**Trigon turning insert for steel**

**Who needs it and why**
- Lathe shops that turn and face carbon and alloy steel in light, fast cuts.
- They need a throw-away cutting tip that an operator can change to a fresh corner in the holder they already own.

**What it must fit**
- ISO 5608 lever or clamp holders, size 08, for 80° trigon inserts.
- Inscribed circle 12.7 ±0.08 mm. The pocket walls stand square to a flat, hard shim.
- Cutting corner 4.76 ±0.13 mm above the shim.
- Hole 5.16 ±0.08 mm, straight for at least 3.5 mm, for the holder's pin.
- Nose radius 0.8 ±0.1 mm, as entered in the lathe's control.
- The holder tips the insert 6° both ways to give the flanks clearance.

**Duty**
- Cutting speed 200 to 400 m/min.
- Depth of cut 0.5 to 2 mm, feed 0.1 to 0.35 mm a turn.
- Dry, or under a steady flood of coolant.

**Targets**
- At least four fresh corners from each insert.
- At least 10 minutes of cutting from each corner.
- Chips break short over the whole range of depth and feed.
- Corners not yet used stay unhurt while another one cuts.
- No rocking on the shim.

**Volume and maker**
- 500,000 a year.
- We make cutting tools. Any press work has to fit a 12-tonne press.

**Design reasoning**

**What the cut does to one corner**

The heaviest cut is 2 mm deep at 0.35 mm a turn, a chip section of 0.7 mm². At about 2,150 N/mm² for steel, the main force is 0.7 × 2,150 = 1,500 N, pressing down on one nose. I estimate feed and radial forces of 600 N and 350 N, which the pocket walls take. At 200 to 400 m/min I expect 800 to 1,000 °C on the rake face.

The holder fixes the outline: three 80° noses of radius 0.8 mm on a 12.7 mm inscribed circle, with flanks square to the shim. The nose centres then lie (6.35 − 0.8) / sin 40° = 8.63 mm from the hole's axis. What remains open is how many corners cut, what rests on the shim, how the chip is broken, and the material.

**Getting more than three corners, and keeping them**

| Choice | Option | Result |
|---|---|---|
| Cutting faces | One, with a flat back | Three corners; the brief asks for four |
| | **Both faces alike** | Six corners, but unused edges now face the shim |
| What rests on the shim | The rim of the face | The unused edges carry the 1,500 N |
| | A round seat in the middle | It cannot pass the 6.35 mm circle radius, so the nose centre overhangs by at least 2.28 mm: 3.4 N·m |
| | **Raised seats with a ridge toward each nose** | The nose centre overhangs by 0.58 mm: 0.9 N·m |
| Breaking the chip | Plain groove with a straight back wall | One wall for every depth; nothing close behind the nose for a 0.5 mm cut |
| | **Shaped relief, with bumps near the nose** | Separate obstacles for shallow and deep cuts |
| Material | High-speed steel | Softens near 600 °C, below the rake temperature |
| | Oxide ceramic | Stays hard, but is weaker in bending, which suits a thin positive edge badly |
| | **Cobalt-bound tungsten carbide, coated** | Stays hard, with about 2,000 N/mm² in bending |

**Seats that stand above every edge**

Each face has three corner plateaus and three middle pads, all in one plane. The nose edges lie 0.1 mm below it, so the lower ones hang clear of the shim. Height over the seats is 4.86 mm, which puts a cutting corner at 4.86 − 0.1 = 4.76 mm above the shim.

A ridge runs from each plateau toward its nose and ends, at seat height, 1.38 mm behind the nose's tip. From there it slopes down at about 20°, so it supports the opposite corner without blocking the chip.

A three-lobed recess, 0.25 mm deep, sinks the middle of the face. Notches 0.1 mm deep part the plateaus from the pads. The insert therefore bears on six spread-out seats.

**Is the nose strong enough?**

I take the section at the ridge's tip, 3.07 mm wide. Allowing the full groove depth on both faces leaves 4.86 − 2 × 0.43 = 4.0 mm of height.

- Bending, with all the force at the extreme tip: 1,500 × 1.38 / (3.07 × 4.0² / 6) = about 250 N/mm².
- Shear, peak: 1.5 × 1,500 / (3.07 × 4.0) = about 180 N/mm².

Both are far below the carbide's bending strength. Pressure under the narrow ridge tip is the harsher load. I estimate a peak of 1,800 N/mm², against 4,500 in compression.

**An edge that falls away from the nose**

At the nose a level land 0.1 mm wide supports the edge. Behind it the rake falls at 15°; the holder's 6° tilt leaves 9° positive. The land is no wider than the smallest feed, which keeps the level part of the chip's path short.

The edge stays level for 0.3 mm past the nose, then drops 0.27 mm over the next 2.35 mm. A 2 mm cut uses about 1.1 mm of straight flank, so it reaches well onto this ramp, and the falling edge steers the chip across the groove. Lower down, the land is 0.2 mm wide with its outer half chamfered at 15°, and the rake is 12°.

**Two places to break a chip**

- **Shallow cuts:** two bumps splay out from each ridge, with crests about 1 mm behind the nose's tip. Their 45° fronts curl the chip; their 19° backs run out gently. The crests stay at least 0.1 mm below the seats, so they too clear the shim.
- **Deeper cuts:** the chip crosses a groove 0.43 mm below the seats and meets the side of the ridge or the wavy back wall beyond it. The waves are meant to let the chip touch at crests and not along the whole wall; cutting tests have to show whether it does.

**A hole the pin can push on**

The bore is 5.16 mm. At each end a 0.1 mm chamfer starts at the recess floor and stops at a flat ring 0.17 mm wide. The straight length left is 4.86 − 2 × (0.25 + 0.1) = 4.16 mm.

**Pressing the whole shape in one stroke**

At 500,000 a year, grinding this relief into solid carbide would mean working six corners on every piece. Pressing powder forms both faces, the flanks and the hole together.

| Piece | Material | Process | What it asks of the shape |
|---|---|---|---|
| Insert | Tungsten carbide | Press and sinter | Flanks and hole straight along the stroke; shallow, open relief; a level or gently sloped land at the edge and a flat at the hole, so the punches have no feather edge |
| | | Grind the seats on both faces | Seats above everything else on the face |
| | | Hone by tumbling | A land wider than the 0.04 mm hone radius |
| | Alumina over titanium carbonitride coat | Chemical vapour deposition | Clean, rounded edges |

Sintering shrinks the piece by about 17%, so the tools are 1.205 times larger. The green compact covers 144 × 1.205² = 209 mm² in plan. At 180 N/mm² it needs 38 kN, or 3.8 tonnes.

Grinding takes about 0.15 mm from each side. Equal stock from both sides matters, because it sets how far the noses lie below the seats. If weighing the powder holds the compact's height within 0.1 mm, each nose depth moves by 0.05 mm.

In the coater the hot gas flows all round the insert, so the bore is coated too. The coat is about 0.01 mm thick, and the drawn sizes include it.

**From powder to pocket**

Nothing is bought in for the insert and nothing is assembled. The order is press, sinter, grind, hone, coat, inspect and pack. At the lathe, the shim and lever are already in the holder. The insert drops over the pin and is clamped. For a new corner it turns by 120°; after three corners it is flipped.

**Check against the brief**

| Target | Verdict |
|---|---|
| Inscribed circle 12.7 ±0.08 mm, square flanks | Drawn at 12.7 mm and square; spread as sintered to be tested |
| Corner height 4.76 ±0.13 mm | Drawn at 4.76 mm; I expect 4.71 to 4.81 mm, to be tested |
| Hole 5.16 ±0.08 mm | Drawn at 5.16 mm; spread to be tested |
| Hole straight for 3.5 mm | Met: 4.16 mm |
| Nose radius 0.8 ±0.1 mm | Drawn at 0.8 mm; spread to be tested |
| Four fresh corners | Met: six |
| Heaviest cut | Bending and shear in the nose met by calculation, at about 250 and 180 N/mm²; pressure on the seats and hold in the pocket to be tested |
| 10 minutes a corner | To be tested, first at 400 m/min |
| Short chips over the range | To be tested at all four extremes of depth and feed |
| Unused corners unhurt | Clear of the shim by 0.1 mm, or 0.05 mm at the expected worst; to be tested in the cut |
| No rocking | Seats ground flat within 0.01 mm; to be tested |
| Dry or steady flood | To be tested; an interrupted flow can crack the hot edge |
| 12-tonne press | Met: 3.8 tonnes |

Three weak spots come with these choices:

- **Overhang.** In a full-depth cut the force acts about 0.8 mm outside the seats and tips the insert with 1,500 × 0.8 = 1,200 N·mm. Friction at the pin and pocket walls has to hold this. I estimate that it can hold 4,000 N·mm, but a loose clamp would let the insert lift.
- **Coat.** Titanium nitride would start to oxidise near 600 °C, at least 200 °C below the expected rake temperature. The outer coat is therefore alumina, which is already an oxide, over titanium carbonitride. Both are laid on by chemical vapour deposition, and the heat of that process may cost the edge some toughness. Corner life at 400 m/min is therefore the first thing to test.
- **As-sintered flanks.** The ±0.08 mm on the circle is only 0.6% of its size, so shrinkage has to repeat closely from batch to batch.

design.py (build123d, millimetres) builds the pieces and their assembly, and ends with product, the parts list, where each made piece names the folder of its shop programs. Its other words: order: each copy with the way it comes from, and how far; part_of: the larger machine; yearly: how many are made in a year; spec: the ratings, loads, sizes and flows of such a product.

FILE: design.py
from math import cos, radians, sin, tan

from build123d import *


# ISO 1832 WNMG 080408: flanks, seats and hole meet the pocket, shim and lever of an ISO 5608 holder.
INSCRIBED_D = 12.7
THICKNESS = 4.76  # from a cutting corner to the opposite seat
HOLE_D = 5.16
NOSES = 3
NOSE_ANGLE = 80
NOSE_R = 0.8

# Cutting edge: level round each nose, then ramping down to a chamfered land. All depths count from the seats.
NOSE_DEPTH, GROOVE_DEPTH = 0.1, 0.43
NOSE_LEVEL, RAMP_LENGTH = 0.3, 2.35
RIM_WIDTH, CHAMFER_ANGLE = 1.2, 15
SHELF_R, SHELF_DEPTH = 0.4, 0.21

# Its sections: depth, rake, and how far inside the flank chamfer and land end (the chamfer runs out up the ramp).
NOSE_EDGE = (NOSE_DEPTH, 15, -0.35, 0.1)  # drawn sharp; all edges are honed to about R0.04
RAMP_EDGE = (NOSE_DEPTH, 20, -0.35, 0.1)
LOW_EDGE = (0.34, 12, 0.1, 0.2)

# Back wall of the chip groove, at its top and its foot: ridge (reach, tip radius, flare, length),
# waves (radius, turn) of root, shoulder, valley and pad corner, and reach of the middle pad's crest.
WALL_TOP = ((8.05, 0.2, 10, 1.85), [(0.75, 62), (1.35, -61), (1.0, 91), (0.4, -94)], 4.65)
WALL_FOOT = ((9.2, 0.3, 18, 3.0), [(0.1, 50), (2.1, -58), (0.35, 94), (1.0, -99)], 5.27)
CREST_R = 0.25

# Nose bumps, which curl the chip in shallow cuts.
BUMP_TOP, BUMP_DEPTH, BUMP_SPLAY = (0.12, 8.37), 0.1, 35
BUMP_ARCH_R, BUMP_ARC = 2.4, 40
BUMP_FRONT, BUMP_BACK, BUMP_R = 45, 19, 0.1

# Three-lobed recess, and the hole's chamfer, which ends in a flat so that the punches have no feather edge.
RECESS_D, RECESS_DEPTH, RECESS_DRAFT, RECESS_FILLET = 6.9, 0.25, 50, 0.3
LOBE_WIDTH, LOBE_REACH, LOBE_R, LOBE_BLEND = 3.0, 5.05, 1.0, 0.9
LIP_D, LIP_CHAMFER = 5.7, 0.1

# Notches between the seats: each side is an arc (inner end, outer end, radius).
NOTCH_PLATEAU = ((1.4, 3.0), (1.95, 4.6), -1.4)
NOTCH_PAD = ((1.75, 2.7), (3.4, 3.9), -3.5)
NOTCH_DEPTH, NOTCH_FILLET = 0.1, 0.2

# The origin is the middle of the hole, with one nose on +Y.
PITCH = 360 / NOSES
SEAT_Z = (THICKNESS + NOSE_DEPTH) / 2
GROOVE_Z = SEAT_Z - GROOVE_DEPTH
NOSE_Y = (INSCRIBED_D / 2 - NOSE_R) / sin(radians(NOSE_ANGLE / 2))
FLANK_LENGTH = NOSE_Y * cos(radians(NOSE_ANGLE / 2))
NOSE_ARC = 180 - NOSE_ANGLE
BLUNT_ARC = PITCH - NOSE_ARC
WIDTH = 2 * (NOSE_Y * sin(radians(PITCH / 2)) + NOSE_R)
LENGTH = INSCRIBED_D / 2 + NOSE_Y + NOSE_R
DOWNWARD = (Align.CENTER, Align.CENTER, Align.MAX)


def below_seat(depth):
    return Plane.XY.offset(SEAT_Z - depth)


def all_round(shapes):
    """Copies for both sides of every nose."""
    pair = [*shapes, *(shape.mirror(Plane.YZ) for shape in shapes)]
    return [shape.rotate(Axis.Z, k * PITCH) for k in range(NOSES) for shape in pair]


def trigon():
    """Six flanks, tangent to the noses and to the inscribed circle, which rounds the blunt corners."""
    corners = [NOSE_ANGLE, 180 - BLUNT_ARC] * NOSES
    points = [Vector(0, INSCRIBED_D / 2 / sin(radians(corner / 2))).rotate(Axis.Z, k * PITCH / 2)
              for k, corner in enumerate(corners)]
    with BuildSketch() as outline:
        with BuildLine():
            FilletPolyline(points, radius=[NOSE_R, INSCRIBED_D / 2] * NOSES, close=True)
        make_face()
    return outline.face()


def edge_section(along, depth, rake, chamfer_end, land_end):
    """Chamfer, land and rake across a flank, so far along it from the blunt corner; it overhangs until trimmed."""
    outward = Vector(0, 1).rotate(Axis.Z, -NOSE_ARC / 2)
    across = Plane(outward * INSCRIBED_D / 2, x_dir=-outward, z_dir=outward.rotate(Axis.Z, 90))
    top = SEAT_Z - depth
    outer = top - (RIM_WIDTH + chamfer_end) * tan(radians(CHAMFER_ANGLE))
    inner = top - (RIM_WIDTH - land_end) * tan(radians(rake))
    with BuildSketch(across.offset(along)) as section:
        Polygon((-RIM_WIDTH, outer), (-RIM_WIDTH, SEAT_Z / 2), (RIM_WIDTH, SEAT_Z / 2), (RIM_WIDTH, inner),
                (land_end, top), (chamfer_end, top), align=None)
    return section.sketch.face()


def rim():
    """The cutting edge of one face: sides, noses and blunt corners."""
    ramp_top = FLANK_LENGTH - NOSE_LEVEL
    sections = [edge_section(0, *LOW_EDGE),
                edge_section(ramp_top - RAMP_LENGTH, *LOW_EDGE),
                edge_section(ramp_top, *RAMP_EDGE),
                edge_section(FLANK_LENGTH, *NOSE_EDGE)]
    with BuildPart() as side:
        loft(sections, ruled=True)
    with BuildPart() as corners:
        revolve(sections[0], -Axis.Z, BLUNT_ARC)
        revolve(sections[-1].split(Plane.YZ), Axis((0, NOSE_Y, 0), (0, 0, 1)), NOSE_ARC)
    with BuildPart() as edge:
        add(all_round([side.part]))
        with PolarLocations(0, NOSES):
            add(corners.part)
    return edge.part


def wall_outline(depth, ridge, waves, pad_reach):
    """The wavy back wall at one depth: from the round tip of each ridge, tangent arcs run to the crest of a pad."""
    reach, tip_r, flare, length = ridge
    crests = [Vector(0, pad_reach).rotate(Axis.Z, (k - 0.5) * PITCH) for k in range(NOSES)]
    with BuildLine() as side:
        run = JernArc((0, reach), (1, 0), tip_r, flare - 90)
        run = PolarLine(run @ 1, length, flare - 90)
        for radius, turn in waves:
            run = JernArc(run @ 1, run % 1, radius, turn)
        TangentArc(run @ 1, crests[0], tangent=run % 1)
    with BuildSketch(below_seat(depth)) as outline:
        make_face(all_round(side.edges()))
        fillet([outline.vertices().sort_by_distance(crest)[0] for crest in crests], CREST_R)
    return outline.sketch.face()


def island():
    """The raised seat inside the chip groove; each ridge ends in a cone that slopes down into its nose."""
    with BuildPart() as seat:
        loft([wall_outline(GROOVE_DEPTH, *WALL_FOOT), wall_outline(0, *WALL_TOP)], ruled=True)
    return seat.part


def bump():
    """A round crest, steep toward the nose and gentle behind, that arches out of the ridge and down into the rake."""
    across = Vector(1, 0).rotate(Axis.Z, -BUMP_SPLAY)
    top = Vector(*BUMP_TOP, SEAT_Z - BUMP_DEPTH)
    arch = Axis(top - (0, 0, BUMP_ARCH_R), across)
    front, back = (GROOVE_DEPTH / tan(radians(slope)) for slope in (BUMP_FRONT, BUMP_BACK))
    with BuildSketch(Plane(top, x_dir=across, z_dir=across.rotate(Axis.Z, -90))) as section:
        Polygon((0, 0), (-front, -GROOVE_DEPTH), (back, -GROOVE_DEPTH), align=None)
        fillet(section.vertices().sort_by(Axis.Y)[-1], BUMP_R)
    with BuildPart() as crest:
        revolve(section.sketch.rotate(arch, -BUMP_ARC / 2), arch, BUMP_ARC)
    return crest.part


def recess():
    """Sinks the middle, so that the insert bears on its plateaus and pads only."""
    with BuildPart() as room:
        with BuildSketch(below_seat(0)) as outline:
            Circle(RECESS_D / 2)
            with PolarLocations(0, NOSES):
                Rectangle(LOBE_WIDTH, LOBE_REACH, align=(Align.CENTER, Align.MIN))
            fillet(outline.vertices().group_by(SortBy.DISTANCE)[-1], LOBE_R)
            fillet(outline.vertices().group_by(SortBy.DISTANCE)[0], LOBE_BLEND)
        extrude(amount=-RECESS_DEPTH)
        draft(room.faces().filter_by(Plane.XY, reverse=True), below_seat(0), -RECESS_DRAFT)
        fillet(room.edges().group_by(Axis.Z)[0], RECESS_FILLET)
    return room.part


def notch():
    """The curved valley between a corner plateau and a middle pad."""
    with BuildPart() as room:
        with BuildSketch(below_seat(NOTCH_DEPTH)):
            with BuildLine():
                plateau, pad = RadiusArc(*NOTCH_PLATEAU), RadiusArc(*NOTCH_PAD)
                Line(plateau @ 0, pad @ 0)
                Line(plateau @ 1, pad @ 1)
            make_face()
        extrude(amount=GROOVE_DEPTH)
        fillet(room.edges().group_by(Axis.Z)[0].filter_by(GeomType.CIRCLE), NOTCH_FILLET)
    return room.part


def make_insert():
    outline = trigon()
    with BuildPart() as insert:
        extrude(outline, GROOVE_Z)
        add(rim())
        add(all_round([bump()]))
        extrude(outline, THICKNESS, mode=Mode.INTERSECT)
        add(island())
        with Locations(below_seat(SHELF_DEPTH)), PolarLocations(NOSE_Y, NOSES, 90):
            Cylinder(SHELF_R, GROOVE_DEPTH, align=DOWNWARD)
        add(recess(), mode=Mode.SUBTRACT)
        add(all_round([notch()]), mode=Mode.SUBTRACT)
        with Locations(below_seat(RECESS_DEPTH)):
            Cone(LIP_D / 2 - LIP_CHAMFER, LIP_D / 2, LIP_CHAMFER, align=DOWNWARD, mode=Mode.SUBTRACT)
        mirror(about=Plane.XY)  # the underside has the same chipbreaker
        Hole(HOLE_D / 2)
    return insert.part


if __name__ == "__main__":
    assembly = Compound(children=[
        Location((0, 0, SEAT_Z)) * make_insert(),  # Insert-1
    ])

product = {
    "name": "Trigon turning insert WNMG 080408",
    "yearly": 500000,
    "part_of": "lathe tool holder",
    "pieces": {"Insert": {"folder": "insert", "material": "tungsten carbide",
                          "finish": "#2e2e32 alumina over titanium carbonitride cvd"}},
    "order": [{"put": ["Insert-1"]}],
    "spec": {
        "size": [WIDTH, LENGTH, 2 * SEAT_Z],
        "grams": 9,
        "mates": [["Insert-1", "WNMG 08"]],
        # Main force of the heaviest cut in steel, 2 deep at 0.35 a turn.
        # Feed (600 N), radial (350 N) and lever (1000 N) forces go into the holder's pocket
        "loads": [{"on": "Insert-1", "newtons": 1500, "way": [0, 0, -1], "at": [0, NOSE_Y, 2 * SEAT_Z - SHELF_DEPTH]}],
    },
}
